**Hand-over after the visit to the toy chain**

They want a transforming robot car toy: a cartoon police car that a child pushes along the floor. When its nose hits a wall it opens by itself and shows the robot hidden inside. It is for children from three years up, and will sell from the pocket-money shelf, so this is a cheap product and cost matters a great deal. They plan on 300,000 a year.

What they asked for:

- **Size:** shut, it must go into their shelf box, which is 165 mm long, 100 mm wide and 90 mm high inside.
- **Mass:** no more than 130 g.
- **Power:** no batteries. The child pushes it up to about 1 m/s and lets go, and it should run on by itself for 2 m on a hard floor.
- **Opening:** any straight bump between 0.2 and 1 m/s must open it, with no hand on it. It must stay on its wheels.
- **Effect:** open, it should stand at least 140 mm tall, with the robot in plain view.
- **Closing:** a small child folds it shut with one hand, pressing on the bonnet with no more than 10 N. It then stays shut until the next bump.
- **Rough use:** shut, it must take 70 N pressed on the roof, as when a child leans on it. Open, whatever stands up must take a 70 N pull in any direction. It must survive a drop of 1.5 m.
- **Standard:** EN 71-1.

It will live indoors, on carpet and hard floors, among dust and crumbs. Nobody will oil or repair it. It mates with nothing except the box. How it works, what it is made of and who makes it are up to us.

# The design

**Getting to the wall on one push**

The energy has to come from the child's hand. With plain free wheels, a 130 g car at 1 m/s carries ½ × 0.13 × 1² = 0.065 J. Over 2 m that pays for only 0.03 N of drag, and a toy on plain bearings may well have more. So I want a flywheel.

Three steel discs, 20 mm across and 1 mm thick, have an inertia of about 350 g mm². Geared 30:10, 25:10 and 25:10 they turn 18.75 times as fast as the rear axle. With 36.5 mm tyres that is 1,027 rad/s at 1 m/s, and ½ × 3.5e-7 × 1,027² = 0.18 J. Leaving out the last stage would save a gear, but stored energy goes with the ratio squared, and 7.5:1 would hold only 0.03 J. With the car's own motion I have about 0.25 J, which allows 0.12 N of drag over the 2 m.

The discs are stamped, with four holes near the middle that take out a tenth of the mass and a twentieth of the inertia. A child will also force the wheels against the flywheel, so a clutch sits between axle and gears: two springy acetal arms in a notched drum, meant to slip at about 55 N mm forward and 30 backward. At the axle gear's 7.5 mm pitch radius the teeth then see 55 / 7.5 = 7 N. At the tyre even the lower value is 30 / 18.25 = 1.6 N, more than the car's weight can grip, so normal driving doesn't slip it.

Plated steel shafts run in greased moulded holes. The gearbox has a sleeve on each side that carries the rear axle to within 0.3 mm of the wheel. The load at the tread's middle overhangs by 5.9 mm. If a 70 N lean falls wholly on the rear axle, each wheel gives 35 × 5.9 = 207 N mm, or about 170 MPa in the 2.3 mm rod, which drawn steel takes, as it yields only above 300 MPa.

**One spring for cab, robot and nose**

The obvious layout is one front half hinged behind the roof. But then the nose swings through the full arc: a point 10 mm behind the front datum and 30 mm up rises 120 mm. I part the nose from the cab and hang it between the cab and a link from the floor. The four pivots are 30, 37, 33 and 39 mm apart. As the cab swings 92°, the link turns 88°, and the nose rises about 50 mm and stays within 7° of level.

That decides the spring. I estimate nose and link at 17 g, and cab with figure at 26 g. Lifting them takes roughly 21 mJ this way and 32 mJ with a one-piece front. A torsion spring of 0.65 mm wire, with 12.5 turns on a 4.2 mm mean diameter, gives about 0.18 N mm per degree. Wound 170° when shut and 82° when open, it gives 31 and 15 N mm, so 23 N mm × 1.53 rad = 35 mJ. The linkage leaves a real margin for friction; the one-piece front would leave almost none.

The bonnet's tip lies 90 mm ahead of the hinge and 28 mm below it. Turned through 92° it comes to 91 mm above the hinge, which is 67 mm up, so the open toy stands about 158 mm tall. The hinge hides under the rear roof. Its arms are goosenecks, because the roof's fixed front edge must pass into them as the cab opens.

**Letting go on purpose**

I considered a bumper that trips a separate catch, but that adds a lever and a pivot. Instead the button itself is the catch: an acetal slider with 3.1 mm of travel, whose hook bites 1.1 mm over a ledge in the robot's forehead. Its coil spring gives 0.19 N/mm, so 0.8 N at rest and 1.4 N pressed home. Full travel takes (0.8 + 1.4) / 2 × 3.1 = 3.4 mJ. At 0.2 m/s the car's own motion brings 2.3 mJ. The flywheel can add only what the rear tyres grip, perhaps 0.5 N × 3.1 mm = 1.5 mJ, so the slowest bump has hardly any margin.

There is a trap. A push on the nose tends to hold this linkage shut, so the hook could clear and then catch again. From 1.7 mm of travel a spur on the button wedges the robot's crest up by about 1 mm. The barb can't catch again, and the cab flies up as the push ends.

The cab's kick and the spinning flywheel try to tip the car on its back. A weaker spring would eat the margin above, so a skid under the tail touches the floor before the car has pitched 10°, and lifts the driven wheels. It hangs only 3 mm above the floor, so thick carpet will drag on it. The toy has to live on carpet too, so before release the skid must move up and further back, for which the box has length to spare.

**Shells, colours and assembly**

At this volume the bodywork is injection moulded in its final colour. The yellow outer shells are ABS with 1.2 mm walls, and hidden ABS walls go down to 0.95 mm. The chassis, nose tray and gearbox case are PP, mostly about 0.8 mm thick. The button, lift link, cab hinge, gears and clutch are acetal. The rear body takes side slides for its sills, tail and hinge windows; most small pieces pull straight. Each wheel is two PP halves snapped over an ABS star hub, with a soft ribbed TPE ring shut in between. Axles and pins are cold-headed wire, since upsetting forms their heads and collars without turning.

I buy 15 tapping screws and two gear pins. There are no cables, boards or hoses.

Nose, latch, figure and cab are built up as one front unit. The lift spring and link are pinned into the rear body's pedestal, then the front unit hooks in and the engine insert is screwed under its trunnions, and the nose is pinned to the link. The chassis, with the gearbox already in it, closes the underside with five screws. The front axle is threaded in from the side, and the wheels are pressed on last. Those five screws open the car again.

**What it meets and what it misses**

- **Box:** met. 148 × 89 × 80 mm over button, exhaust, hubs and beacon, in a box of 165 × 100 × 90 mm.
- **Mass:** met on estimate. I budgeted 102 g; adding up the pieces gives about 117 g of the 130 g allowed, still to be weighed.
- **No batteries:** met. **2 m run:** to be tested against that 0.12 N of drag.
- **Opening from 0.2 to 1 m/s:** to be tested, above all at 0.2 m/s, where the energy barely covers the button's full travel. Only 2.3 + 1.5 - 3.4 = 0.4 mJ is left for friction and the spur's lift; if that is too little, the button needs a softer spring. **Staying on its wheels:** to be tested. I expect it to hold up to 1 m/s; above that it can still go over.
- **Height open:** met, about 158 mm where 140 mm is asked, with the robot standing inside the raised cab.
- **Closing force:** met by calculation, under 3 N on the bonnet against a limit of 10 N: at its tip about 0.4 N for the lift spring and at most 1 N for the hook, and at its rear, 52 mm from the hinge, 1.4 × 90 / 52 = 2.4 N. The cab must be pushed down by bonnet or roof; pushing on the nose alone brings the doors on to the sills before the hook catches.
- **Staying shut:** to be tested. The hook's 25° ramp is meant to let go at a few newtons of prising, before the roof bends, but with more friction it would lock, so the ramp's angle has to be set by the friction measured.
- **70 N on the roof:** to be tested; I estimate that the floor bears about 90 N there. Pressed on the nose instead, the floor's block gives at about 27 N, so it must get ribs or a thicker wall.
- **70 N on the raised front:** missed. Pulled backward at the tip, 70 N becomes 70 × 91 / 34.7 = 184 N through the nose, and about 7 N m on the link. The link's heel meets its stop only 8.3 to 10.3 mm from the pin, so it sees some 750 N. I estimate that the lift pin's seat holds about 25 N at the tip, and the heel about 50 N. That is the price of hiding the stop in the pedestal, and the first thing to improve. Pulled sideways, the tip puts 70 × 91 / 26 = 245 N on each of the hinge's acetal trunnions, which sit 26 mm apart. Acting 1.5 mm from the root, that bends their 2.8 mm at about 170 MPa, over twice what acetal takes. A child can break stop and hinge by hand, so before release the cab must get a much stronger hinge, and its own stop on the rear body, well away from that hinge and within the 10 mm left in the box's height. So low a stop meets the cab at most 22 mm above the hinge. If it takes the whole backward pull, it sees 70 × 91 / 22 = 290 N, and the hinge 290 - 70 = 220 N. Still to be worked out is how the cab's 1.2 mm roof can bear on such a stop, and what shape and material let the goosenecks carry their load, and the sideways 245 N, yet still fold away under the rear roof. The model has neither change yet: it still shows the weak hinge and the stop hidden in the pedestal. Whether hinge, nose and link then hold 70 N in every direction has to be tested.
- **1.5 m drop:** 0.117 × 9.81 × 1.5 = 1.7 J; to be tested.
- **EN 71-1:** to be tested; the weak stop and hinge stand in its way.
- **Dust and crumbs, never oiled:** to be tested. The gearbox is shut and greased, but the front axle's slots are open below, and the latch's slots whenever the cab is up. If they jam, they need more play or a cover.
- **Cheap:** not costed. Thirty-two moulded shapes are a lot for this shelf. The chain has still to be asked for its target price, and shapes must be merged if quotes exceed it.

design.py (build123d, millimetres) builds the pieces and their assembly, and ends with product, the parts list, where each made piece names the folder of its shop programs. Its other words: bodies: what moves as one, the first standing still; joins: how the copies of a body hold; joints: a tree, each at 0 in the pose drawn; after: joints that move first; flexible: thin and springy; stops: copies that meet at the end of a range; loops: pins that close a linkage; couples: gears, screws, belts and cables; rolls: how it runs on the floor; springs: their two ends; order: each copy with the way it comes from, and how far; show: about six seconds of the product at work; along: threaded on before the wire is fixed; yearly: how many are made in a year; spec: the ratings, loads, sizes and flows of such a product; drives: what moves each axis. Part 1 of 3:

FILE: design.py
"""Transforming robot car toy: a flywheel car whose cab springs upright when its nose is bumped."""

import functools
import math

from build123d import *

# x runs from the nose to the tail, the floor is z = 0. Body pieces are drawn where they sit in the shut car.

# Walls and fits
WALL = 1.2  # the shells that show
THIN, THIN_PP = 0.95, 0.8  # hidden walls in ABS and in PP
PANE, PANE_SET = 1, 0.3  # windscreen and windows, and how deep they lie
GLUE = 0.1  # gap under glued plates
GROOVE, GROOVE_R = 0.3, 0.7  # depth and radius of panel lines
RECESS = 0.3  # depth of handles, tail lamps and grille
GRIP, MOULD_GRIP = 0.03, 0.08  # interference of knurled pins, and between two mouldings
SLIP, SNUG, RUN = 0.14, 0.06, 0.15  # play of dowels and glued pegs, of the captive gear pins, and of axles and gears
SCREW_D, PILOT_D, CLEAR_D, HEAD_ROOM_D, BOSS_D = 2.2, 1.75, 2.5, 4.8, 4.6  # ST2.2 tapping screws
UNDER_HEAD = 1.2  # what most screws clamp
LEAD_IN = 0.3  # chamfer of the holes that pins and axles are pressed into

# Wheels
FRONT_X, WHEELBASE, TYRE_D = 35, 75, 36.5
REAR_X, AXLE_Z = FRONT_X + WHEELBASE, TYRE_D / 2
WHEEL_Y, TYRE_W = 30.2, 12.4  # inner face of a wheel, and its width
TYRE_R, SEAT_R, SEAT_TAPER, HUB_R = 17.4, 16.25, 0.07, 12.3
BAND_FROM, BAND_TO, RIBS = 3.6, 7.6, 64
TYRE_STEP, BEAD_Z, BEAD, BEAD_FACE = 10.2, 9, 0.4, 0.25  # the snap between a wheel's halves
SQUARE, SOCKET_Z, KEY, KEY_W, KEYS = 4.3, 2.6, 0.4, 1.2, 4  # the hub's square and the tread's keys, which carry the torque
HUB_STEP = TYRE_STEP - 0.1  # the hub's flange leaves the snap room to seat
HUB_FACE, HUB_BOSS_D, STAR_R, STAR_WAIST = 13.2, 9.8, 14.4, 6
AXLE_D, AXLE_L = 2.3, 74
HOOD_WINDOW = (22.4, 25)  # from and to which y the front axle shows in its hoods

# The four-bar: rear body, cab, nose and lift link. Pivots are (x, z).
CAB_PIVOT, CAB_SWING = (91.6, 67), 92
OVERTRAVEL, POST_GAP = 0.6, 0.4  # the cab can be pushed so many degrees past the latch, until the nose's post meets the floor
WAIST_PIVOT = (58, 52)
LIFT_PIVOT = (71.5, 44.5)
NOSE_PIVOT = (36, 27.5)
PIN_D, PIN_L, LIFT_PIN_D, LIFT_PIN_L, PIN_HEAD, PIN_POINT = 2, 22, 2.5, 33, 0.8, 0.3
PIN_PLAY = 0.15
TRUNNION_D, NECK_Y, TRUNNION_Y, NECK_DROP = 2.8, (7.2, 11.6), 14.4, 9.4
LINK_Y, LINK_EYE, LINK_BACK, LINK_TOP, LINK_SLOPE = 8, 4.4, 3.75, 30.3, 50
STOP_FROM, HEEL_L = 8.3, 10.3  # how far from the lift pin the link's heel bears on its stop
ARM_Y = (8.3, 10.5)  # the nose's two arms
WIRE_D, COIL_R, COIL_TURNS, COIL_PITCH = 0.65, 2.1, 13, 0.7  # lift spring
LEG_SLOPE, LEG_L, TAIL_L, KNEE_R = 45, 12, 7, 1.5
SPRING_WIND = 170  # degrees that it is wound up in the shut car

# Button and latch
BUTTON_X, BUTTON_END, BUTTON_Y, BUTTON_Z, BUTTON_TRAVEL = -6.2, 5.5, 8.5, (25.3, 31.6), 3.1
HOOK_X, HOOK_T, HOOK_Y = 15, 2.4, 1.6
HOOK_BITE, HOOK_RAMP, HOOK_LEAD = 1.1, 25, 62  # the barb holds on a flat ramp and is pushed back by a steep one
LEDGE_X, LEDGE_Z, LAND = 14.8, 34.9, 0.15  # the edge that it catches in the figure's forehead, and the flat on both tips
# A push on the nose tends to hold the linkage shut. So once the barb is clear, a spur on the button wedges the figure's crest up,
# and the barb can't catch again; the cab flies up as the push ends.
SPUR = [(3.6, BUTTON_Z[1]), (4.2, 35.4), (5.4, 35.4, 0.4), (7.6, BUTTON_Z[1])]
APRON_X = BUTTON_END + BUTTON_TRAVEL
BUTTON_SEAT_X, BUTTON_SPRING_Z, BUTTON_SPRING_D, BUTTON_WIRE = -4, 28.2, 3.4, 0.3
BUTTON_COILS, BUTTON_FREE_L = 14, 16.6  # 0.8 N at rest, 1.4 N pressed home

# Nose
CHIN_Z, TRAY_Z, DECK_Z, DECK_END = 15.5, 30, (31.9, 32.9), 29
TRAY_Y, TRAY_END, TRAY_T = 23, 28.5, 0.85
NOSE_SCREWS, DECK_SCREW, DECK_PEGS = [(-12.5, 21), (12.5, 21)], (24.5, 0), [(24, -15), (24, 15)]  # only the deck's screw shows
FRONT_ARCH = [(12.6, 5), (12.9, 40.9, 20.4), (54.4, 40.9, 20.4), (54.7, 5)]
SEAM = [(30, 38), (19.5, 58)]  # between nose and cab
BONNET = [(0.4, 0), (0.9, 9, 20), (4, 18.5, 6), (11, 22.8, 20), (26, 26.2)]
LAMP_ANGLE = 45  # the lamps look out between front and side; their outlines are drawn square to that way
HEADLAMP = [(18.4, 35, 3), (22.5, 42.2, 14), (34, 51.4, 7), (42.6, 48.6, 3), (41.2, 44.2, 3), (29.4, 34.8, 6)]
FOG_LAMP = [(12.2, 29.7, 0.8), (24, 30, 12), (30.8, 28, 2), (28.2, 19.3, 2), (16.6, 19.8, 4)]
FOG_BEZEL = [(10.6, 30.8, 1.6), (24.2, 31.1, 13), (32.1, 28.7, 3), (29, 18.2, 3), (15.9, 18.7, 5)]
LAMP_BACK = [(10.8, 31, 1), (15.6, 18.4, 3), (29.4, 18.2, 2), (32.2, 27, 3), (32, 34.5, 3), (42.6, 43.6, 2), (43.4, 49.4, 2), (33.6, 51.8, 7),
             (21.6, 42.6, 14), (16.8, 34)]
RAIL = [(5.2, 15.6), (13, 19.6, 20), (DECK_END, 20.8)]  # the well's side walls
RAIL_WINDOW, RAIL_GAP = (21, 25.3, 34, 43), 0.6  # the arch liner shows through each of them; their room under the shut bonnet
LEDGE = [(6.4, 17), (13, 20.3), (DECK_END - 0.3, 21.5), (DECK_END - 0.3, 26.8), (11.2, 22.8), (6.4, 19.8)]  # on top of them
SPAR = [(2.1, 11), (33, 9.4)]  # a rib under the deck carries each arm on to the deck's front edge
SPAR_T, SPAR_Z, SPAR_GAP = 1.25, (29.8, 24.9), 0.25  # its underside at both ends, and its room in the tray's slot
TRAY_RIB_H, TRAY_WINDOW = 3.5, (11, 20, 10.6, 20)  # the tray's middle is ribbed between the slots, and its idle wings are opened
LUG_X, LUG_Y = 4.6, (10.6, 12)  # the nose rests on the deck with a lug over each of these ribs
GRILLE = [(9.5, 24.2, 0.6), (6.5, 17.4, 0.8)]

# Cab
SILL_Z, DOOR_GAP, SEAM_GAP = 25.8, 0.5, 0.3
BONNET_SETBACK = 0.5  # the bonnet's tip swings forward as it lifts
DOOR_EDGE = [(79.6, SILL_Z + DOOR_GAP, 1), (86.7, 38.5, 24), (87.1, 76)]
WINDOW = [(54.6, 53.1, 0.6), (54.6, 56.4, 1), (68.4, 67.8, 0.8), (81.3, 67.5, 3.5), (81.4, 52.7, 0.6), (71, 51.9, 90)]
WINDSCREEN = [(39.2, 0, 40), (40.2, 12, 20), (44.2, 22.6, 1.2), (52, 20.8, 40), (64.4, 17.4, 1), (61.4, 8.5, 25)]
HANDLE = [(75, 47.4, 1), (83.1, 48.2, 1), (83.1, 51.7, 1), (75, 51, 1)]
DOOR_LINE = [(47.4, 53.9), (47.4, 52.4), (47.5, 50), (47.7, 47), (48.2, 43.5), (49.1, 39.5), (50.3, 35), (51.7, 31), (53.9, 26)]
BONNET_LINE = [(20.5, -25.2), (25, -26), (30, -26.6), (36, -27.1), (42, -27.4), (47.2, -27.5)]
CAB_RIBS = [(32.5, 42.5, 60, 34.2, 22), (57, 30, 52, 33.8, 30)]  # x, from and to which height, and y of the edge there
BAR_Z, BAR_Y, CAP_Y, BRACKET_Z = 72.3, 20.7, 7.2, 70
BAR_SEAT, BRACKET_T = 1.15, 1.6  # the roof under the light bar, and the hinge's plate
BAR_SCREWS = [(73.5, -11), (73.5, 11)]
CAP_TUNNEL = [(65.6, 71), (65.7, 75.05), (68.05, 77.9), (76.3, 77.9), (78.6, 74.85), (78.72, 71)]

# Figure: it lies face down, its head toward the nose
FIGURE_Z = 43  # where its halves meet
COLLAR_SCREW, BACK_SCREW, FIGURE_PEGS = (32.3, 0), (66, 0), [(48.5, -12), (48.5, 12)]
COLLAR_SEAT_Z, COLLAR_Z, BACK_Z, WAIST_Y = 40.5, 44.5, 55.5, 7.9
SHOULDER, ARM_PEG, SHOULDER_Y, SHOULDER_D = (39.5, 46.2), (49.5, 46.6), 19.1, 2.4  # two pegs hold each arm
HEAD = [(9.8, 7, 2), (13, 11, 2), (26, 10.6, 3), (30.6, 6, 1.5)]
CHEST = [(31.8, 10, 2), (34.5, 19, 1.5), (53.8, 19, 2)]

# Rear body
FLOOR_Z, SKIRT_Z, SILL_X, TAIL_Z = 21.5, 14, 55.2, 30
ROOF_STEP = 0.5  # the rear roof lies this much lower, so that the cab's edge swings over it
BAY_X, BAY_Y, BAY_Z = 90.6, 5.8, 61  # front, half width and floor of the bay in the rear roof
PILLAR_X, NICHE_X, NICHE_Z = 89.9, 89.5, 69.9  # the bulkhead's pillar between the goosenecks reaches back to the bay, and has a niche
FLOOR = [(21, 9.5, 0.6), (28.5, 9.5), (28.5, 14, 0.6), (31.5, 21.5, 1), (60, 22)]
REAR_ARCH = [(88.4, 5), (88.8, 41.2, 21), (131.2, 41.2, 21), (131.6, 5)]
BULKHEAD_X, BULKHEAD_LEAN, PEDESTAL_LEAN = 87.25, 0.015, 0.024
PEDESTAL_X, PEDESTAL_Y, PEDESTAL_Z, SLOT_Z, STOP_Z = 66.5, 17, 49, 33.5, 42
FLOOR_SCREWS, TAIL_SCREWS, TAIL_BOSS_Z = [(42, 0), (72, -27), (72, 27)], [(124.8, -17.8), (124.8, 17.8)], 44
REAR_LINE = [(102.3, 39), (102.2, 43), (102, 47), (101.8, 50), (101.2, 52.2), (99.6, 53.9), (97.4, 55.2), (95.2, 56.5)]  # up the rear wing
PILLAR_LINE = [(93.4, 58.4), (92.2, 60.6), (91.6, 63), (91.3, 65.6), (91.2, 67.4)]  # on up the pillar
ROOF_LINE = [(91.2, -17.5), (91.2, -14), (91.2, -10), (91.2, -5)]  # and over the roof
SILL_LINE = [(54, 22), (62, 22.2), (70, 22.4), (74.6, 22.7), (77.6, 23.8), (80.8, 26.8)]
SILL_SCOOP = [(52.5, 16.2, 1.5), (86.2, 16.2, 1.5), (86.2, 33, 0.9), (82.6, 24, 6), (76, 20.4, 10), (52.5, 20, 1.5)]
DECK_LINE = [(85, 68.2), (126, 55.9), (140, 55.4)]
CHANNEL_LINE, CHANNEL_Y = [(90, 61.3), (127.5, 54.3), (134, 56.3)], 7  # its edges run on over the tail as two lines
POD = [(101.3, 11, 2), (121.5, 11.4, 1.5), (121.5, 15.6, 1.5), (111, 17, 20), (101.3, 16.6, 2)]
POD_TOP = [(100, 63.9), (103.8, 64.8), (107.6, 64.8), (111.4, 63), (115.2, 60.4), (119, 58.8), (122.8, 57.8)]
ENGINE = (100, 127.4, 6.2)  # from, to, half width
ENGINE_TOP = [(98, 59.4), (103, 60.8), (111, 59.9), (128, 54.6)]
ENGINE_Z, ENGINE_SEAT_Z, ENGINE_SCREWS = 52.8, 56.5, [(98, -13.9), (98, 13.9)]
FORK = (88.8, 95, NECK_Y[1] + 0.3, TRUNNION_Y + 1.6)  # the foot of a trunnion's bearing
TAIL_LAMP_ANGLE, TAIL_LINE_Z = 35, 44.9  # the tail lamps' outlines are drawn square to that way
UPPER_LAMP = [(30.6, 51.2, 1.3), (49, 50.2, 1.4), (49, 46, 1.4), (33.4, 46.2, 3)]
LOWER_LAMP = [(32, 43.8, 0.9), (47.9, 43.5, 0.9), (44.6, 35.4, 6), (34, 35.4, 6)]
NUMBER_PLATE = [(9, 43.5, 2), (11.4, 36, 1)]
TAIL_PLAN, SHELF_Z = [(126, 36), (131.4, 32.6, 8), (135.6, 25.4, 14), (138, 16, 30), (139, 6, 40)], 27.3  # the white bumper
BUMPER = [(14.3, 38.6), (20.8, 28)]
FLANK_HOLE, EXHAUST, EXHAUST_D, EXHAUST_X = (116, -29.8), (-12.6, 37.8), 3.2, 138.65
SKID, SKID_Y = [(116, 12), (127, 3, 2), (130.3, 3, 1.1), (130.5, 19), (116, 19)], 3  # keeps the opening car from somersaulting
POST_Y, TENON = 13.5, (128.8, 132.2, 1.6)
WING = [(123, 0, 150), (122, 31.8, 1.5), (128.6, 32, 3), (133.6, 19, 30), (135.4, 6, 60)]
WING_T, WING_SLOPE = 2, 0.1

# Flywheel gearbox, 18.75 to 1; its gears, clutch and shafts run in grease
MODULE, PINION_TEETH, AXLE_TEETH, WHEEL_TEETH = 0.5, 10, 30, 25
SHIFT, BACKLASH = 0.15, 0.1
GEAR_WAYS = (150, 80, 180)  # the way from each shaft to the next, in degrees from +x toward +z
CASE = [(89.2, 20, 4), (100.6, 8.6, 6), (119.8, 8.6, 8), (119.8, 27, 8), (116, 41.6, 2), (89.2, 41.6, 8)]
CASE_Y, COVER_Y, END_PLAY = -7.7, 6.5, 0.3
SLEEVE_Y, SLEEVE_D, BEARING_L = WHEEL_Y - END_PLAY, 5.4, 3  # the sleeves carry the axle next to the wheels, and take their thrust
FIN_Z, FIN_Y, FIN_T, PROP_Y, KEEL_Y = 41.3, 28.8, 1.4, 26.5, 20.3  # a fin on each sleeve bears on a prop in the rear body
CASE_PEGS = {(116.6, 28): 10, (93.2, 37): 135}  # and the way from each to the wall
CASE_SCREW, EAR_Z = (86.2, 2.5), 22  # takes the drive's torque
FLYWHEEL_SHAFT_D = (1.5, 1.7, 2.2, 2.6)  # tip, pinion's seat, journal and discs' seat: each part passes over the smaller steps untouched
TIP_Y, PINION_Y = -1.8, (2.3, COVER_Y - END_PLAY)
CLUTCH_W, CLUTCH_SEAT_D, AXLE_COLLAR_D, AXLE_COLLAR_T = 2.8, 2.6, 3.4, 0.6
DRUM_Y, GEAR_Y = (-7.2, -3.7), (-0.7, 0, 2, 2.5, 4.5)  # faces of the axle gear, first wheel and second wheel
DRUM_R, NOTCH, NOTCHES = 5.9, 0.55, 12
NOTCH_FLANKS = (55, 16)  # a pawl that is pushed wedges itself outward, so its flank is the flatter: it slips at about 55 N mm forward, 30 backward
CASE_CLIPS = {(119.8, 21): 0, (104.2, 41.6): 90, (94.9, 14.3): 225}  # on the rim, and the way that each barb points
CLIP_W, CLIP_BARB, COVER_T, EAR_T = 4, 0.45, 1.2, 1.5
GEAR_PIN_D, GEAR_PIN_L = 1.5, 14
DISC_D, DISC_T, DISCS, DISC_Y = 20, 1, 3, 8.7
DISC_HOLES, DISC_HOLE_D, DISC_HOLE_R = 4, 3.2, 4.6  # take out weight where it stores least

# Skins. A row is x, half width, top, height of the widest line, keel, fullness, lean of the sides, crown, valley.
FRONT_ROWS = (
    (-3.0, 6, 31, 28.5, 26, 3, 0, 0, 0),
    (-1.8, 12, 34.3, 28, 20, 3.4, 0, 0, 0),
    (0.5, 18, 37.8, 27, 14, 3.8, 0.01, 0, 0),
    (4, 24.5, 42, 26, 8, 4.2, 0.02, 0, 0.2),
    (9, 30.8, 47, 25, 2, 4.4, 0.02, 0, 0.7),
    (15, 34.8, 51.4, 24, 0, 4.6, 0.02, 0, 1.2),
    (23, 37.2, 55.2, 22, 0, 4.9, 0.02, 0, 1.7),
    (33, 38, 57.2, 20, 0, 5.1, 0.02, 0, 1.8),
    (45, 37.4, 57.2, 18, 0, 4.4, 0.02, 0, 1.2),
    (58, 36.8, 56.6, 18, 0, 3.8, 0.02, 0, 0),
    (75, 37, 57.2, 18, 0, 3.7, 0.02, 0, 0),
    (92, 38.4, 59, 18, 0, 4, 0.02, 0, 0),
)
REAR_ROWS = (
    (50, 37.4, 56.5, 8, -10, 4.8, 0.02, 0, 0),
    (62, 37.3, 56.5, 8, -10, 4.8, 0.02, 0, 0),
    (76, 37.5, 57, 8, -10, 4.7, 0.02, 0, 0),
    (90, 39, 58.5, 8, -10, 4.9, 0.02, 0, 0),
    (103, 40.5, 60.4, 8, -10, 5.3, 0.02, 0, 0),
    (115, 39.8, 60, 8, -10, 5.5, 0.02, 0, 0),
    (125, 37.2, 58, 8, -10, 5.8, 0.02, 0, 0),
    (132, 33, 55.6, 8, -10, 6.6, 0.02, 0, 0),
    (136, 25.5, 53.4, 8, -10, 7.5, 0.02, 0, 0),
    (138.2, 16, 51.2, 8, -10, 8, 0.02, 0, 0),
    (139.1, 7, 48.5, 8, -10, 8, 0.02, 0, 0),
)
CABIN_ROWS = (
    (33, 25, 51.5, 42, 36, 4, 0.3, 3, 0),
    (39, 28.5, 56.3, 42, 36, 5, 0.3, 3.6, 0),
    (46, 29.2, 62.1, 42, 36, 6, 0.3, 4.2, 0),
    (55, 29.4, 68.8, 42, 36, 7, 0.29, 4.2, 0),
    (63, 29.9, 72.5, 42, 36, 7.5, 0.29, 3, 0),
    (72, 30.8, 73.2, 42, 36, 8, 0.3, 2, 0),
    (82, 31.4, 72.9, 42, 36, 8, 0.32, 2, 0),
    (94, 31.2, 70.8, 42, 36, 8, 0.33, 2.2, 0),
    (104, 30.6, 66.4, 42, 36, 9, 0.33, 1.6, 0),
    (116, 29, 62.2, 42, 36, 9, 0.33, 1, 0),
    (126, 27, 58.4, 42, 36, 9, 0.33, 0.8, 0),
    (133, 23, 52.5, 42, 36, 8, 0.33, 0.6, 0),
)
TAIL_RAKE = 0.015

# ---------------------------------------------------------------- sketches and plain solids
X, Y, Z = Vector(1, 0, 0), Vector(0, 1, 0), Vector(0, 0, 1)
SIDES = (-1, 1)
CUT = Mode.SUBTRACT
SIDE_VIEW = Plane((0, -70, 0), x_dir=X, z_dir=-Y)  # drawn in (x, z)
TAIL_VIEW = Plane((170, 0, 0), x_dir=Y, z_dir=X)  # drawn in (y, z)


def polar(centre, radius, angle):
    return centre[0] + radius * math.cos(math.radians(angle)), centre[1] + radius * math.sin(math.radians(angle))


def spot(axis, u, v, level):
    """A sketch across "x" is drawn in (y, z), across "y" in (x, z), across "z" in (x, y)."""
    return Vector({"x": (level, u, v), "y": (u, level, v), "z": (u, v, level)}[axis])


def both(half):
    """An outline that is symmetric about the car's middle, from its half in (x, y)."""
    return [*half, *((x, -y, *r) for x, y, *r in reversed(half) if y)]


def across(half):
    """The same from its half in (y, z)."""
    return [*half, *((-y, z, *r) for y, z, *r in reversed(half) if y)]


def rect(u0, u1, v0, v1, radius=0):
    return [(u0, v0, radius), (u1, v0, radius), (u1, v1, radius), (u0, v1, radius)]


def outline(axis, corners, level, inset=0.0):
    """Lines and arcs through corners (u, v) or (u, v, radius), drawn in by inset all round."""
    points = [Vector(c[0], c[1]) for c in corners]
    hand = math.copysign(1, sum(a.cross(b).Z for a, b in zip(points, points[1:] + points[:1])))
    ends = []
    for k, p in enumerate(points):
        come, go = (p - points[k - 1]).normalized(), (points[(k + 1) % len(points)] - p).normalized()
        turn = math.atan2(come.cross(go).Z, come.dot(go))
        inward = Z.cross(come + go).normalized() * hand
        p += inward * (inset / math.cos(turn / 2))
        radius = corners[k][2] if len(corners[k]) > 2 else 0
        if radius:
            radius = max(radius - inset * hand * math.copysign(1, turn), 0.1)
            run = radius * math.tan(abs(turn) / 2)
            crown = p + (go - come).normalized() * (radius / math.cos(turn / 2) - radius)
            ends.append([p - come * run, crown, p + go * run])
        else:
            ends.append([p])
    ends = [[spot(axis, p.X, p.Y, level) for p in group] for group in ends]
    edges = []
    for k, group in enumerate(ends):
        if len(group) == 3:
            edges.append(Edge.make_three_point_arc(*group))
        edges.append(Edge.make_line(group[-1], ends[(k + 1) % len(ends)][0]))
    return edges


def sketch(axis, corners, level, inset=0.0):
    return Face(Wire(outline(axis, corners, level, inset)))


def stack(axis, *levels):
    """A faceted solid through (corners, level) or (corners, level, inset)."""
    return Solid.make_loft([sketch(axis, *level).outer_wire() for level in levels], ruled=True)


def prism(axis, corners, start, end, draft=0.0, inset=0.0):
    """The outline run from start to end; it narrows by draft degrees on its way."""
    if draft:
        return stack(axis, (corners, start, inset), (corners, end, inset + abs(end - start) * math.tan(math.radians(draft))))
    return Solid.extrude(sketch(axis, corners, start, inset), spot(axis, 0, 0, end - start))


def brick(x0, x1, y0, y1, z0, z1):
    return Solid.make_box(abs(x1 - x0), abs(y1 - y0), abs(z1 - z0), Plane((min(x0, x1), min(y0, y1), min(z0, z1))))


def peg(axis, at, diameter, start, end, draft=0.0):
    """A round boss or hole from start to end; it narrows by draft degrees on its way."""
    plane, length = Plane(spot(axis, *at, start), z_dir=spot(axis, 0, 0, end - start)), abs(end - start)
    if draft:
        return Solid.make_cone(diameter / 2, diameter / 2 - length * math.tan(math.radians(draft)), length, plane)
    return Solid.make_cylinder(diameter / 2, length, plane)


def pair(solid):
    """The solid and its mirror image on the other side of the car."""
    return [solid, solid.mirror(Plane.XZ)]


# ---------------------------------------------------------------- sculpted skins
def even(rows, count):
    """Rows at even steps, on curves that pass through the given ones and never overshoot them."""
    steps = [math.hypot(b[0] - a[0], max(abs(b[1] - a[1]), abs(b[2] - a[2]))) for a, b in zip(rows, rows[1:])]
    rates = [[(v - u) / h for u, v in zip(a, b)] for a, b, h in zip(rows, rows[1:], steps)]
    slopes = [rates[0], *([2 * p * q / (p + q) if p * q > 0 else 0 for p, q in zip(a, b)] for a, b in zip(rates, rates[1:])), rates[-1]]
    out = []
    for i in range(count):
        s, k = i * sum(steps) / (count - 1), 0
        while k < len(steps) - 1 and s > steps[k]:
            s, k = s - steps[k], k + 1
        t, h = s / steps[k], steps[k]
        out.append([(1 + 2 * t) * (1 - t) ** 2 * a + t * (1 - t) ** 2 * h * p + t * t * (3 - 2 * t) * b + t * t * (t - 1) * h * q
                    for a, b, p, q in zip(rows[k], rows[k + 1], slopes[k], slopes[k + 1])])
    return out


def ring(x, half, top, mid, bottom, fullness, lean, crown, valley):
    """Points round one section, from the keel: widest at mid, leaning in above it, its top crowned or with a valley."""
    points = [Vector(x, 0, bottom)]
    for angle in (-60, -35, -15, 0, 12, 23, 32, 39, 45, 51, 58, 67, 78, 90):
        c, s = math.cos(math.radians(angle)), math.sin(math.radians(angle))
        n = fullness if angle > 0 else 3.2
        reach = (abs(c) ** n + abs(s) ** n) ** (-1 / n)
        u, v = c * reach, s * reach
        rise = v * (top - mid - crown * u * u - valley * max(1 - (u / 0.6) ** 4, 0)) if angle > 0 else v * (mid - bottom)
        points.append(Vector(x, u * (half - lean * rise), mid + rise))
    return points + [Vector(p.X, -p.Y, p.Z) for p in reversed(points[1:-1])]


@functools.cache
def skin(rows, depth=0.0, count=22, rake=0.0):
    """The smooth solid through rows, or the one that lies depth under its surface; rake leans it forward."""
    grid = [ring(*row) for row in even(rows, count)]
    wires = []
    for i, points in enumerate(grid):
        before, after, moved = grid[max(i - 1, 0)], grid[min(i + 1, count - 1)], []
        for j, p in enumerate(points):
            tangent = (points[(j + 1) % len(points)] - p).normalized() + (p - points[j - 1]).normalized()
            along = after[j] - before[j]
            moved.append(p - tangent.cross(along).normalized() * depth)
        if i in (0, count - 1):
            moved = [Vector(sum(p.X for p in moved) / len(moved), p.Y, p.Z) for p in moved]
        moved = [p - X * (rake * (p.Z - 30)) for p in moved]
        wires.append(Wire([Edge.make_spline(moved, periodic=True, parameters=list(range(len(moved) + 1)))]))
    return Solid.make_loft(wires)


def front_skin(depth=0.0):
    return skin(FRONT_ROWS, depth, 24)


def rear_skin(depth=0.0):
    return skin(REAR_ROWS, depth, 24, TAIL_RAKE)


def cabin_skin(depth=0.0):
    return skin(CABIN_ROWS, depth, 26)


def hit(form, start, heading):
    """Where a ray first meets a form, and the normal there."""
    return min(form.find_intersection_points(Axis(start, heading)), key=lambda found: (found[0] - start).length)


def groove(hits, depth=GROOVE):
    """The round cutter of a panel line that runs through points of a skin."""
    path, seam = (Edge.make_spline([point + normal * (GROOVE_R - depth) * share for point, normal in hits]) for share in (1, 3))
    steps = round(path.length / 2)
    planes = []
    for k in range(steps + 1):
        centre, along = path @ (k / steps), path % (k / steps)
        planes.append(Plane(centre, x_dir=along.cross(seam @ (k / steps) - centre).cross(along), z_dir=along))
    return Solid.make_loft([Wire.make_circle(GROOVE_R, plane) for plane in planes])


def from_side(form, points):
    return [hit(form, Vector(x, -70, z), Y) for x, z in points]


def from_above(form, points):
    return [hit(form, Vector(x, y, 99), -Z) for x, y in points]


def dent(form, view, corners, depth=RECESS, slope=0.5):
    """The cutter of a shallow recess in a skin, or a pad if depth is negative; its sides slope so far each way.
    The corners are drawn on the plane view, which lies outside the skin."""
    def loop(inset, sink):
        starts = [[view.from_local_coords(edge @ (k / 4)) for k in range(5)] for edge in outline("z", corners, 0, inset)]
        hits = [[hit(form(), start, -view.z_dir) for start in run] for run in starts]
        return [[point - view.z_dir * (sink / normal.dot(view.z_dir)) for point, normal in run] for run in hits]

    def flattened(runs, side):
        level = side * (1 + max(side * point.dot(view.z_dir) for run in runs for point in run))
        return [[point + view.z_dir * (level - point.dot(view.z_dir)) for point in run] for run in runs]

    wide, narrow, out = loop(-1.4 * slope, -0.2 * depth), loop(1.4 * slope, 1.2 * depth), math.copysign(1, depth)
    wires = [Wire([Edge.make_spline(run, parameters=list(range(5))) for run in runs])
             for runs in (flattened(wide, out), wide, narrow, flattened(narrow, -out))]
    plug = Solid.make_loft(wires, ruled=True)
    return plug - form(depth) if depth > 0 else plug & form(depth)


# ---------------------------------------------------------------- places that follow from the sizes
def swung(point, centre, angle):
    """A point (x, z) turned about a centre, the way that raises the nose."""
    x, z, a = point[0] - centre[0], point[1] - centre[1], math.radians(angle)
    return centre[0] + x * math.cos(a) + z * math.sin(a), centre[1] - x * math.sin(a) + z * math.cos(a)


def way(start, end):
    return math.degrees(math.atan2(end[1] - start[1], end[0] - start[0]))


def four_bar(swing):
    """How far the link has turned on the body, and the nose on the cab, when the cab has swung so far."""
    waist = swung(WAIST_PIVOT, CAB_PIVOT, swing)
    link, arm, span = math.dist(LIFT_PIVOT, NOSE_PIVOT), math.dist(WAIST_PIVOT, NOSE_PIVOT), math.dist(LIFT_PIVOT, waist)
    knee = polar(LIFT_PIVOT, link, way(LIFT_PIVOT, waist) + math.degrees(math.acos((link**2 + span**2 - arm**2) / (2 * link * span))))
    return math.remainder(way(LIFT_PIVOT, NOSE_PIVOT) - way(LIFT_PIVOT, knee), 360), way(WAIST_PIVOT, NOSE_PIVOT) - way(waist, knee) - swing


def taken_up(pivot, hand=1):
    """The middle of a pivot's hole. The latched linkage pulls on the link; the holes lie so that the cab is shut with their play taken up."""
    return polar(pivot, hand * PIN_PLAY / 2, way(LIFT_PIVOT, NOSE_PIVOT))


LIFT_SWING, NOSE_SWING = four_bar(CAB_SWING)
LIFT_OVER, NOSE_OVER = four_bar(-OVERTRAVEL)

SHAFTS = [(REAR_X, AXLE_Z)]  # rear axle, first gear, second gear, flywheel
PHASES = [0]  # where each one's first tooth points
for teeth, toward in zip((AXLE_TEETH, WHEEL_TEETH, WHEEL_TEETH), GEAR_WAYS):
    SHAFTS.append(polar(SHAFTS[-1], MODULE * (teeth + PINION_TEETH) / 2, toward))
    PHASES.append(toward + 180 - (180 - (toward - PHASES[-1]) * teeth) / PINION_TEETH)


def bulkhead(z):
    return BULKHEAD_X + BULKHEAD_LEAN * (z - FLOOR_Z)


def line(points, width=0.6):
    """The outline of a narrow strip along points."""
    sides = [[], []]
    for k, p in enumerate(points):
        heading = way(points[max(k - 1, 0)], points[min(k + 1, len(points) - 1)])
        for side, turn in zip(sides, (90, -90)):
            side.append((*polar(p, width / 2, heading + turn), *p[2:]))
    return sides[0] + sides[1][::-1]


def deep_pilot(at, mouth, depth):
    """A screw's hole that cores out a tall boss; it tapers, so that the pin comes out."""
    return peg("z", at, PILOT_D + 0.06, mouth, mouth + depth, 0.7)


def stud(axis, at, diameter, start, end):
    """A peg with a lead-in at its end."""
    neck = end - math.copysign(0.35, end - start)
    return peg(axis, at, diameter, start, neck) + peg(axis, at, diameter, neck, end, 35)


def pin_hole(at, diameter, half):
    """A hole across the car, with a lead-in where it leaves the faces at y = -half and half."""
    return peg("y", at, diameter, -half, half).fuse(*pair(peg("y", at, diameter + 4 * LEAD_IN, half + LEAD_IN, half - LEAD_IN - 0.1, 45)))


# ---------------------------------------------------------------- nose
def nose_zone(grow=0.0, bottom=CHIN_Z, setback=0.0):
    """The nose's share of the front skin: ahead of the seam and the arch, round the bonnet."""
    ahead = prism("y", [(-30, bottom), (SEAM[0][0], bottom), *SEAM, (SEAM[1][0], 90), (-30, 90)], -70, 70, inset=-grow)
    return ahead - prism("z", both(BONNET), 34, 95, inset=grow).translate(X * setback)


def front_arch():
    return prism("y", FRONT_ARCH, -75, 75)


def lamp_prism(lamp, inset=0.0):
    return prism("y", lamp, -70, 4, inset=inset).rotate(Axis.Z, -LAMP_ANGLE)


def button_way():
    return prism("x", rect(-BUTTON_Y, BUTTON_Y, *BUTTON_Z, 0.5), BUTTON_X, BUTTON_END, -0.6, -0.1)


def nose_lug():
    """Lies on the deck, and has a lead-in for the deck's front edge."""
    seat = DECK_Z[1]
    side = [(-4, seat), (LUG_X - 0.8, seat), (LUG_X, seat + 0.4), (LUG_X, seat + 1.2), (0.6, seat + 4), (-4, seat + 4.1)]
    return prism("y", side, 0, 20) & prism("x", rect(*LUG_Y, 30, 40), LUG_X, -4, -0.7) & front_skin(WALL / 2)


def make_nose():
    """The front bumper with its grille, the openings of the four lamps, and the button's guide."""
    view = Plane(SIDE_VIEW.origin.rotate(Axis.Z, -LAMP_ANGLE), x_dir=X.rotate(Axis.Z, -LAMP_ANGLE), z_dir=-Y.rotate(Axis.Z, -LAMP_ANGLE))
    with BuildPart() as nose:
        # Outside
        add(front_skin() & nose_zone())
        add(pair(dent(front_skin, view, FOG_BEZEL, -RECESS)))
        add(front_arch(), mode=CUT)
        add(prism("x", across(GRILLE), -6, 4) - front_skin(RECESS), mode=CUT)
        # Inside
        guide = prism("x", rect(-9.9, 9.9, BUTTON_Z[0] - 1.4, BUTTON_Z[1] - 0.4, 0.5), BUTTON_END - 0.5, -4, -0.7)
        bosses = [peg("x", at, BOSS_D, APRON_X, -3, -1) for at in NOSE_SCREWS]
        add(front_skin(WALL).cut(guide, *bosses), mode=CUT)
        add(pair(nose_lug()))
        # Openings
        add(button_way(), mode=CUT)
        add([opening for lamp in (HEADLAMP, FOG_LAMP) for opening in pair(lamp_prism(lamp))], mode=CUT)
        add([peg("x", at, PILOT_D, APRON_X, APRON_X - 6.2) for at in NOSE_SCREWS], mode=CUT)
    return nose.part


@functools.cache
def make_left_lamps():
    """Headlamp and fog lamp stand on one plate that lies behind the nose."""
    with BuildPart() as lamps:
        add(front_skin(WALL + GLUE) & lamp_prism(LAMP_BACK))
        add([front_skin(-0.1) & lamp_prism(lamp, 0.1) for lamp in (HEADLAMP, FOG_LAMP)])
        add(front_skin(WALL + GLUE + THIN), mode=CUT)
        add([front_skin(THIN) & lamp_prism(lamp, 1.2) for lamp in (HEADLAMP, FOG_LAMP)], mode=CUT)
        add(nose_zone(-0.3), mode=Mode.INTERSECT)
    return lamps.part


def make_right_lamps():
    with BuildPart() as lamps:
        add(make_left_lamps().mirror(Plane.XZ))
    return lamps.part


def arm_gap():
    """The room between the nose's arms; it opens upward and downward from the deck."""
    plan = rect(15, 70, -ARM_Y[0], ARM_Y[0])
    return stack("z", (plan, 0, -0.3), (plan, DECK_Z[0]), (plan, 70, -0.37))


def rail_plan(inner, outer, longer=0.0):
    """A strip along the rail's line, between two offsets."""
    points = [*RAIL[:-1], (DECK_END + longer, RAIL[-1][1])]
    return [*((x, y + inner, *r) for x, y, *r in points), *((x, y + outer, *r) for x, y, *r in reversed(points))]


def rail_window():
    return prism("y", rect(*RAIL_WINDOW), 19, 45)


def spar():
    """Deepens toward the arm, where a push on the nose bends the deck most."""
    (front, _), (back, _) = SPAR
    side = [(front, DECK_Z[0]), (front + 0.1, SPAR_Z[0]), (back, SPAR_Z[1]), (back, DECK_Z[0])]
    return prism("z", line(SPAR, SPAR_T), DECK_Z[0], SPAR_Z[1], 0.6) & prism("y", side, 0, 20)


def make_nose_deck():
    """The floor of the well that the figure's head lies in, with the two arms that carry the nose."""
    low, high = DECK_Z
    with BuildPart() as deck:
        # Floor and side walls
        edge = [(x, y + 1, *r) for x, y, *r in RAIL]
        extrude(sketch("z", both([(0.8, 0), (1.6, 11, 12), *edge, (DECK_END, ARM_Y[1]), (44, ARM_Y[1])]), low), high - low, dir=Z)
        rail = stack("z", (rail_plan(0, 1), high), (rail_plan(0.4, 1.4, 0.3), 56))
        ledge = prism("z", LEDGE, 38, 58) - front_skin(WALL + RAIL_GAP + THIN)
        add(pair((rail + ledge) & front_skin(WALL + RAIL_GAP)))
        add(pair(rail_window()), mode=CUT)
        # Arms, with the holes for the two pivot pins
        arm = [(22, high), (22, 30.2), (30, 30.2), (33.6, 24.6, 3), (39, 24.6, 3), (42, 26.6, 4), (63.4, 25, 9), (61.2, 55.3, 3.1),
               (54.8, 55.3, 3.1), (55.2, high, 3)]
        add([solid - arm_gap() for solid in pair(prism("y", arm, ARM_Y[0] - 1, ARM_Y[1]))])
        add(pair(spar()))
        add([pin_hole(at, PIN_D - GRIP, ARM_Y[1]) for at in (NOSE_PIVOT, WAIST_PIVOT)], mode=CUT)
        # A rib that pushes the link down, until its eyes are in line with these holes
        add(brick(NOSE_PIVOT[0] + 2.2, NOSE_PIVOT[0] + 3.2, -6, 6, LINK_TOP + 0.2, low))
        # Guides of the button's stem, screw well, dowels, and the slots of hook and spur
        add([*pair(brick(10.5, 20, 3.5, 4.5, TRAY_Z, low)), brick(10.5, HOOK_X, -4, 4, BUTTON_Z[1] + 0.1, low)])
        add(peg("z", DECK_SCREW, 7.2, low, TRAY_Z))
        add([peg("z", at, 4, low, TRAY_Z) + stud("z", at, 2, TRAY_Z, TRAY_Z - 1.8) for at in DECK_PEGS])
        add([peg("z", DECK_SCREW, HEAD_ROOM_D, TRAY_Z + UNDER_HEAD, 34), peg("z", DECK_SCREW, CLEAR_D, 29, 34)], mode=CUT)
        for front, back in ((HOOK_X, HOOK_X + HOOK_T), (SPUR[0][0] - 0.3, SPUR[-1][0])):
            extrude(sketch("z", rect(front, back + BUTTON_TRAVEL + 0.2, -HOOK_Y - 0.3, HOOK_Y + 0.3), high), 2, dir=-Z, mode=CUT)
        add(peg("z", COLLAR_SCREW, 6, 30, 34), mode=CUT)  # way for the driver to the collar screw
    return deck.part


def arch_liner():
    side = [(APRON_X + 1, TRAY_Z), (TRAY_END, TRAY_Z), (TRAY_END - 0.3, 43, 1), (18, 43, 3), (APRON_X + 1.2, 34.5)]
    return prism("z", rect(APRON_X - 3, 40, TRAY_Y - 0.15, TRAY_Y + THIN_PP + 0.15), TRAY_Z, 44, 0.7) & prism("y", side, 0, 30)


def spar_slot():
    """Runs through the tray's plate, and notches the apron."""
    (front, _), (back, _) = SPAR
    side = [(front, 31), (front, SPAR_Z[0] - SPAR_GAP), (back, SPAR_Z[1] - SPAR_GAP), (back, 31)]
    return prism("z", line(SPAR, SPAR_T), TRAY_Z, SPAR_Z[1], inset=-SPAR_GAP) & prism("y", side, 0, 20)


def make_nose_tray():
    """Covers the latch from below and lines the front wheel arches."""
    low = TRAY_Z - TRAY_T
    with BuildPart() as tray:
        # Plate, arch liners and apron
        extrude(sketch("z", rect(APRON_X, TRAY_END, -TRAY_Y - THIN_PP - 0.15, TRAY_Y + THIN_PP + 0.15), low), TRAY_T, dir=Z)
        add(pair(arch_liner()))
        skirt = rect(APRON_X, 16.5, -TRAY_Y - THIN_PP - 0.15, TRAY_Y + THIN_PP + 0.15)
        add(stack("z", (skirt, low), (rect(APRON_X, 15.5, -TRAY_Y - THIN_PP, TRAY_Y + THIN_PP), 16.5)))
        add(prism("z", rect(APRON_X + UNDER_HEAD + 0.07, 20, -TRAY_Y + 0.15, TRAY_Y - 0.15), low, 15, -0.7), mode=CUT)
        add(stud("x", (0, BUTTON_SPRING_Z), 2.4, APRON_X + 0.5, APRON_X - 2.5))  # carries the button spring
        add(peg("z", DECK_SCREW, BOSS_D + 0.3, low, FLOOR_Z + POST_GAP, 1))  # meets the floor when the cab is pushed home
        # Rib from apron to post, slots for the deck's ribs, windows, and holes for screws and dowels
        add(prism("z", rect(APRON_X + 0.5, DECK_SCREW[0], -THIN_PP / 2, THIN_PP / 2), low, low - TRAY_RIB_H, 1))
        add([*pair(spar_slot()), *pair(prism("z", rect(*TRAY_WINDOW, 0.5), low, TRAY_Z))], mode=CUT)
        add(peg("z", DECK_SCREW, PILOT_D, TRAY_Z, FLOOR_Z + POST_GAP + 1.2), mode=CUT)
        add([peg("z", at, 2.15, low, TRAY_Z) for at in DECK_PEGS], mode=CUT)
        add([peg("x", at, CLEAR_D, APRON_X - 1, APRON_X + 3) for at in NOSE_SCREWS], mode=CUT)
    return tray.part


def barb_tip():
    return LEDGE_X - HOOK_BITE, LEDGE_Z + HOOK_BITE * math.tan(math.radians(HOOK_RAMP))


def make_button():
    """The bumper button; its hook stands through the deck and holds the figure's forehead, and its spur kicks the figure up."""
    low, high = BUTTON_Z
    with BuildPart() as button:
        # Pad and stem
        foot, top = (rect(x, BUTTON_END, -BUTTON_Y, BUTTON_Y, 0.8) for x in (BUTTON_X, BUTTON_X + 0.8))
        add(stack("z", (foot, low, 0.4), (foot, low + 0.5), (top, high - 0.7, 0.08), (top, high, 0.7)))
        extrude(sketch("z", rect(BUTTON_END - 1.5, HOOK_X + HOOK_T, -3.3, 3.3), high), 1.35, dir=-Z)
        add(prism("z", rect(BUTTON_SEAT_X, BUTTON_END + 1, -1.95, 1.95), high - 1.35, low - 1, -0.7), mode=CUT)  # spring pocket
        add(pair(prism("z", rect(BUTTON_X + 2, BUTTON_END - 1.3, 3.2, BUTTON_Y - 1.4), high - 1.35, low - 1, -0.7)), mode=CUT)
        # Spur, and hook with a ramp under its barb and a lead-in over it
        barb, tip = barb_tip()
        ramp, lead = ((HOOK_X - barb) * math.tan(math.radians(angle)) for angle in (HOOK_RAMP, HOOK_LEAD))
        hook = [(HOOK_X, high), (HOOK_X, tip - ramp), (barb, tip), (barb, tip + LAND), (HOOK_X, tip + LAND + lead), (HOOK_X + 0.8, tip + LAND + lead),
                (HOOK_X + HOOK_T, high)]
        add([prism("y", side, -2, 2) & prism("z", rect(0, 20, -HOOK_Y, HOOK_Y), high, 40, 0.7) for side in (SPUR, hook)])
        extrude(sketch("z", rect(barb - 0.2, HOOK_X, -1.7, 1.7), high), 1.35, dir=-Z, mode=CUT)  # the core reaches the barb through this window
    return button.part


def make_button_spring():
    with BuildPart() as spring:
        with BuildSketch():
            Circle(BUTTON_SPRING_D / 2)
            Circle(BUTTON_SPRING_D / 2 - BUTTON_WIRE, mode=CUT)
        extrude(amount=APRON_X - BUTTON_SEAT_X)
    return spring.part


# ---------------------------------------------------------------- lift
def link_back(depth=0.0):
    """The line of the link's back, from the nose end to the pedestal, or one that lies depth under it."""
    end = polar(LIFT_PIVOT, LINK_BACK - depth, 90 + LINK_SLOPE)
    level = LINK_TOP - depth
    return [(NOSE_PIVOT[0] - 6, level), (end[0] - (end[1] - level) / math.tan(math.radians(LINK_SLOPE)), level, 4 + depth), end]


def link_gap():
    """The room between the cheeks; they thicken toward the lift pin, where the stop bends them most."""
    return prism("z", both([(20, 6.55), (48, 6.55), (66, 4.9), (90, 4.9)]), 60, 15, -0.6)


def link_channel():
    """What is cut away between the cheeks: all but the web."""
    _, knee, end = link_back(LINK_BACK - COIL_R - WIRE_D / 2)
    x, notch = NOSE_PIVOT[0] + 2, polar(end, 4.5, 180 + LINK_SLOPE)
    return [(25, 18), (25, 40), (x, 40), (x, knee[1]), knee, notch, (notch[0], 59), (85, 59), (85, 18)]


def make_lift_link():
    """A channel with an eye at each end; its heel meets the pedestal when the car is open."""
    x, z = LIFT_PIVOT
    eye = LINK_TOP - NOSE_PIVOT[1]
    _, knee, end = link_back()
    heel = [(x + 1, z - 4.2), (x + 7, STOP_Z), (x + HEEL_L, STOP_Z), (x + HEEL_L, z + 2), (x + 1, z + 4.2)]
    heel = [swung(corner, LIFT_PIVOT, -LIFT_SWING) for corner in heel]
    with BuildPart() as link:
        side = [(NOSE_PIVOT[0], LINK_TOP), knee, end, polar(LIFT_PIVOT, LINK_EYE, -45), (56.5, LINK_TOP - 2 * eye, 6),
                (NOSE_PIVOT[0], LINK_TOP - 2 * eye)]
        extrude(sketch("y", side, -LINK_Y), 2 * LINK_Y, dir=Y)
        add([peg("y", NOSE_PIVOT, 2 * eye, -LINK_Y, LINK_Y), peg("y", LIFT_PIVOT, 2 * LINK_EYE, -LINK_Y, LINK_Y)])
        extrude(sketch("y", heel, -LINK_Y), 2 * LINK_Y, dir=Y)
        add(prism("y", link_channel(), -9, 9) & link_gap(), mode=CUT)
        add([pin_hole(taken_up(NOSE_PIVOT, -1), PIN_D + PIN_PLAY, LINK_Y), pin_hole(taken_up(LIFT_PIVOT), LIFT_PIN_D + PIN_PLAY, LINK_Y)], mode=CUT)
    return link.part


def pedestal_front(z):
    return PEDESTAL_X + PEDESTAL_LEAN * (z - FLOOR_Z)

def spring_path():
    """The wire's line: up the pedestal's front, a knee, the coil round the lift pin, and a leg under the link."""
    height = COIL_PITCH * (COIL_TURNS - (180 - LINK_SLOPE + LEG_SLOPE) / 360)
    centre, start = (spot("y", *at, -height / 2) for at in (LIFT_PIVOT, polar(LIFT_PIVOT, COIL_R, LEG_SLOPE - 90)))
    coil = Edge.make_helix(COIL_PITCH, height, COIL_R, lefthand=True).moved(Plane(centre, x_dir=start - centre, z_dir=Y).location)
    first, last, up = (Vector(v.X, 0, v.Z).normalized() for v in (coil % 0, coil % 1, Vector(PEDESTAL_LEAN, 0, 1)))
    knee = start - first * ((start.X - pedestal_front(start.Z) + WIRE_D / 2) / (first.X - PEDESTAL_LEAN * first.Z))
    run = KNEE_R * math.tan(math.radians(first.get_angle(up)) / 2)
    bend = Edge.make_tangent_arc(knee - up * run, up, knee + first * run)
    return Wire([Edge.make_line(knee - up * TAIL_L, bend @ 0), bend, Edge.make_line(bend @ 1, start), coil,
                 Edge.make_line(coil @ 1, coil @ 1 + last * LEG_L)])


def make_lift_spring():
    path = spring_path()
    with BuildPart() as spring:
        with BuildSketch(Plane(path @ 0, z_dir=path % 0)):
            Circle(WIRE_D / 2)
        sweep(path=path)
    return spring.part


def pin_profile(diameter, length):
    """(radius, z) from tip to head; the head bears on z = 0."""
    r, head = diameter / 2, diameter / 2 + 0.7
    return [(0, -length), (r - PIN_POINT, -length), (r, 0.4 - length), (r, 0), (head, 0), (head, PIN_HEAD - 0.3), (head - 0.3, PIN_HEAD),
            (0, PIN_HEAD)]


def headed(profile):
    """Knurled where it is pressed in; the knurls stand 0.05 proud and aren't drawn"""
    with BuildPart() as pin:
        with BuildSketch(Plane.XZ):
            Polygon(*profile, align=None)
        revolve(axis=Axis.Z)
    return pin.part


def make_pivot_pin():
    return headed(pin_profile(PIN_D, PIN_L))


def make_lift_pin():
    return headed(pin_profile(LIFT_PIN_D, LIFT_PIN_L))


# ---------------------------------------------------------------- cab
@functools.cache
def cab_form(depth=0.0):
    return front_skin(depth) + cabin_skin(depth)


def cab_underside():
    """All that lies under the doors and behind the cab's rear edge."""
    return prism("y", [(40, -30), (40, DOOR_EDGE[0][1]), *DOOR_EDGE, (DOOR_EDGE[-1][0], 99), (150, 99), (150, -30)], -75, 75)


def ahead_of_cab():
    return nose_zone(SEAM_GAP, -30, BONNET_SETBACK) + prism("y", [(-30, -30), (41, -30), (41, 34.2), (-30, 34.2)], -70, 70)


def bar_plan(grow=0.0):
    return both([(63.2 - grow, CAP_Y + grow), (65.5 - grow, CAP_Y + grow), (69.2 - grow, BAR_Y + grow), (79.8 + grow, BAR_Y + grow)])


def cab_bosses():
    """What stands on the inside of the cab"""
    return [peg("z", COLLAR_SCREW, BOSS_D, COLLAR_Z, 60, -1), peg("z", BACK_SCREW, BOSS_D, BACK_Z, 75, -2),
            prism("z", bar_plan(1), BAR_Z - BAR_SEAT, 76), prism("z", both([(64.4, 3), (71, 9), (73.5, 9)]), BRACKET_Z + 0.2, 74),
            *(peg("z", at, BOSS_D + 2.6, BRACKET_Z, 74) for at in BAR_SCREWS)]


def cab_ribs():
    return [rib for x, low, high, foot, head in CAB_RIBS
            for rib in pair(stack("z", (rect(x - 0.6, x + 0.6, foot, 40), low), (rect(x - 0.85, x + 0.85, head, 40), high)))]


def door_tab():
    """Lies behind the sill and keeps the door in line."""
    return stack("z", (rect(57.5, 71, 34, 35.1), 24), (rect(57, 71.5, 33.95, 35.25), 26.3), (rect(57, 71.5, 33.94, 35.8), 27),
                 (rect(56.8, 71.7, 33.75, 34.6), 42))


def make_cab():
    """Bonnet, front wings, doors and roof are one shell."""
    mirror_levels = [(rect(48.4, 54.1, 24, 33.6, 2), 46.5), (rect(49, 54, 23.5, 32.6, 2.2), 52), (rect(50.2, 53.9, 23.5, 30.8, 1.6), 55.4),
                     (rect(51.8, 53.7, 23.5, 28.4, 0.8), 56.9)]
    with BuildPart() as cab:
        # Outside, with panel lines, door handles and mirrors
        add(cab_form())
        add([ahead_of_cab(), front_arch(), cab_underside()], mode=CUT)
        add(pair(groove(from_side(front_skin(), DOOR_LINE))), mode=CUT)
        add(pair(groove(from_above(front_skin(), BONNET_LINE), GROOVE / 2)), mode=CUT)
        add(pair(dent(front_skin, SIDE_VIEW, HANDLE, slope=0.25)), mode=CUT)
        add(pair(Solid.make_loft([sketch("z", *level).outer_wire() for level in mirror_levels])))
        # Inside
        add(cab_form(WALL).cut(*cab_bosses()).cut(*cab_ribs()), mode=CUT)
        add(pair(door_tab()))
        add(cabin_skin(1) & brick(85.6, 90, -21, 21, 64, 75), mode=CUT)  # the roof's edge is thin where it swings over the rear body
        # Windows, and the light bar's seat
        add(pair(prism("y", WINDOW, 17, 32)), mode=CUT)
        extrude(sketch("z", both(WINDSCREEN), 50), 25, dir=Z, mode=CUT)
        extrude(sketch("z", bar_plan(0.15), BAR_Z), 3, dir=Z, mode=CUT)
        add([peg("z", at, BOSS_D + 0.3, BRACKET_Z - 1, 75) for at in BAR_SCREWS], mode=CUT)
        add([deep_pilot(COLLAR_SCREW, COLLAR_Z, 8.5), deep_pilot(BACK_SCREW, BACK_Z, 13)], mode=CUT)
    return cab.part


def pane(axis, opening, start, end, rim):
    """A pane that fills its opening from inside, with a rim that is glued to the cab."""
    with BuildPart() as glass:
        add(cabin_skin(WALL + GLUE) & prism(axis, opening, start, end, inset=-rim))
        add(cabin_skin(PANE_SET) & prism(axis, opening, start, end, inset=0.1))
        add(cabin_skin(WALL + GLUE + PANE), mode=CUT)
        add(cabin_skin(PANE_SET + PANE) & prism(axis, opening, start, end, inset=1.4), mode=CUT)
    return glass.part


def make_windscreen():
    return pane("z", both(WINDSCREEN), 50.5, 75, 0.9)


def make_left_window():
    return pane("y", WINDOW, -12, -32, 0.9)


def make_right_window():
    return pane("y", WINDOW, 12, 32, 0.9)


def bar_form(depth=0.0, bottom=BAR_Z):
    def section(front, top):
        return [(front, bottom), (front + 0.1, 75), (front + 2.4, top), (76.2, top), (78.5, 74.8), (78.6, bottom)]
    root, tip, end = section(65.7, 77.9), section(69, 77.2), [(69.4, bottom), (69.5, 74.6), (71.6, 76), (76, 76), (78, 74.5), (78.1, bottom)]
    half = [(root, CAP_Y, depth), (tip, BAR_Y - 0.7 - depth, depth), (end, BAR_Y - depth, depth)]
    return stack("y", *((c, -y, d) for c, y, d in reversed(half)), *half)


def make_light_bar():
    """Its two bosses pass through the roof and take the screws of the cab's hinge."""
    with BuildPart() as bar:
        add(bar_form())
        add(bar_form(1.1, BAR_Z - 2), mode=CUT)
        add([peg("z", at, BOSS_D, BRACKET_Z + 0.2, 76.9, -0.7) for at in BAR_SCREWS])  # short of the hinge, so that the roof is clamped
        add([prism("z", rect(60, 80, y - 0.5, y + 0.5), BAR_Z + 0.2, 78, -0.7) & bar_form(0.5) for _, y in BAR_SCREWS])  # brace them
        add([peg("z", at, PILOT_D, BRACKET_Z, 76.1) for at in BAR_SCREWS], mode=CUT)
        add(peg("z", (72, 0), 5, 74.5, 77.2))
        add(peg("z", (72, 0), 2.6, 74, 78), mode=CUT)
    return bar.part


def make_light_cap():
    """Straddles the middle of the light bar."""
    with BuildPart() as cap:
        foot = rect(63.3, 79.7, -CAP_Y, CAP_Y, 0.6)
        add(stack("z", (foot, BAR_Z), (foot, 77.6, 0.1), (rect(68, 77.6, -4.8, 4.8, 0.6), 80.2)))
        extrude(sketch("y", CAP_TUNNEL, -9), 18, dir=Y, mode=CUT)
        # Cored out between its ends, round the peg that is glued into the bar
        room = stack("z", (foot, BAR_Z, 1.1), (foot, 77, 1.2), (rect(68.2, 77.3, -4.4, 4.4, 0.6), 79.1))
        add(room - peg("z", (72, 0), 3.4, 77.9, 80), mode=CUT)
        add(stud("z", (72, 0), 2.6 - SLIP, 78, 74.6))
    return cap.part


def neck_hollow():
    """The room inside a gooseneck, which the bulkhead's edge passes through."""
    x, z = CAB_PIVOT
    return [(x - 6.4, 72), (x - 1.55, 72), (x - 1.7, z - 5.6, 1.2), (x - 6.2, z - 5.6, 3.2)]


def make_cab_hinge():
    """Two goosenecks with trunnions: the cab turns on a hinge that lies inside the rear body"""
    x, z = CAB_PIVOT
    low, plan = BRACKET_Z - BRACKET_T, rect(75, 100, *NECK_Y)
    neck = [(x - 15.6, BRACKET_Z), (x - 15.6, low), (x - 10, z - 1.2), (x - 9.9, z - NECK_DROP, 7.6), (x + 2.05, z - NECK_DROP, 3.8),
            (x + 2.2, z + 1.6, 1.9), (x - 1.7, z + 1.6, 1.5), (x - 1.8, z - 1), (x - 6, z - 1), (x - 6, BRACKET_Z)]
    rib = [(70.5, low), (74, low - 1.8), (x - 9, low - 2.8), (x - 9, low)]
    with BuildPart() as hinge:
        extrude(sketch("z", both([(69.8, 14.2, 3), (77, 14.2, 3), (82, NECK_Y[1] + 0.6, 3), (x - 6, NECK_Y[1] + 0.6)]), low), BRACKET_T, dir=Z)
        add(pair(prism("y", neck, 5, 13) & stack("z", (plan, 55, 0.15), (plan, z), (plan, 72, 0.06))))
        add(prism("y", neck_hollow(), -15, 15), mode=CUT)
        add(pair(prism("y", rib, NECK_Y[0] - 0.2, NECK_Y[0] + 1.1)))  # leads the neck's load past the screw
        add(pair(stud("y", CAB_PIVOT, TRUNNION_D, NECK_Y[1] - 1, TRUNNION_Y)))
        add(pair(prism("z", rect(x - 11.2, x - 7.6, NECK_Y[0] + 1.5, NECK_Y[1] - 1.5, 0.5), BRACKET_Z, z + 0.2, 1)), mode=CUT)  # cores out its root
        extrude(sketch("z", rect(72.6, 82.6, -5.6, 5.6, 1.5), low), BRACKET_T, dir=Z, mode=CUT)
        add([peg("z", at, CLEAR_D, low, BRACKET_Z) for at in BAR_SCREWS], mode=CUT)
    return hinge.part


# ---------------------------------------------------------------- figure
def collar(diameter, start, end, draft=0.0):
    return peg("z", COLLAR_SCREW, diameter, start, end, draft)


def front_forms(depth=0.0):
    """Head and chest of the front half, or the hollows that lie depth inside them."""
    face = [(12.4, 5, 2), (15, 8, 2), (25.5, 7.4, 3), (29.6, 4, 1.5)]
    breast = [(41.5, 9, 2), (42.2, 16.8, 1.5), (52.8, 16.6, 2)]
    top = FIGURE_Z + depth
    return [stack("z", (both(HEAD), top, depth), (both(HEAD), 38 + depth / 2, depth + 0.3), (both(face), 35 + depth, depth * 0.6)),
            stack("z", (both(CHEST), top, depth), (both(CHEST), 40.4 + depth * 0.7, depth + 0.3), (both(breast), 35.6 + depth, depth * 0.7))]


def brow_line():
    """All that lies behind the front half; crest and horns slope away under the bonnet."""
    return prism("y", [(-20, 15.5), (HEAD[0][0], FIGURE_Z), (90, FIGURE_Z), (90, 80), (-20, 80)], -60, 60)
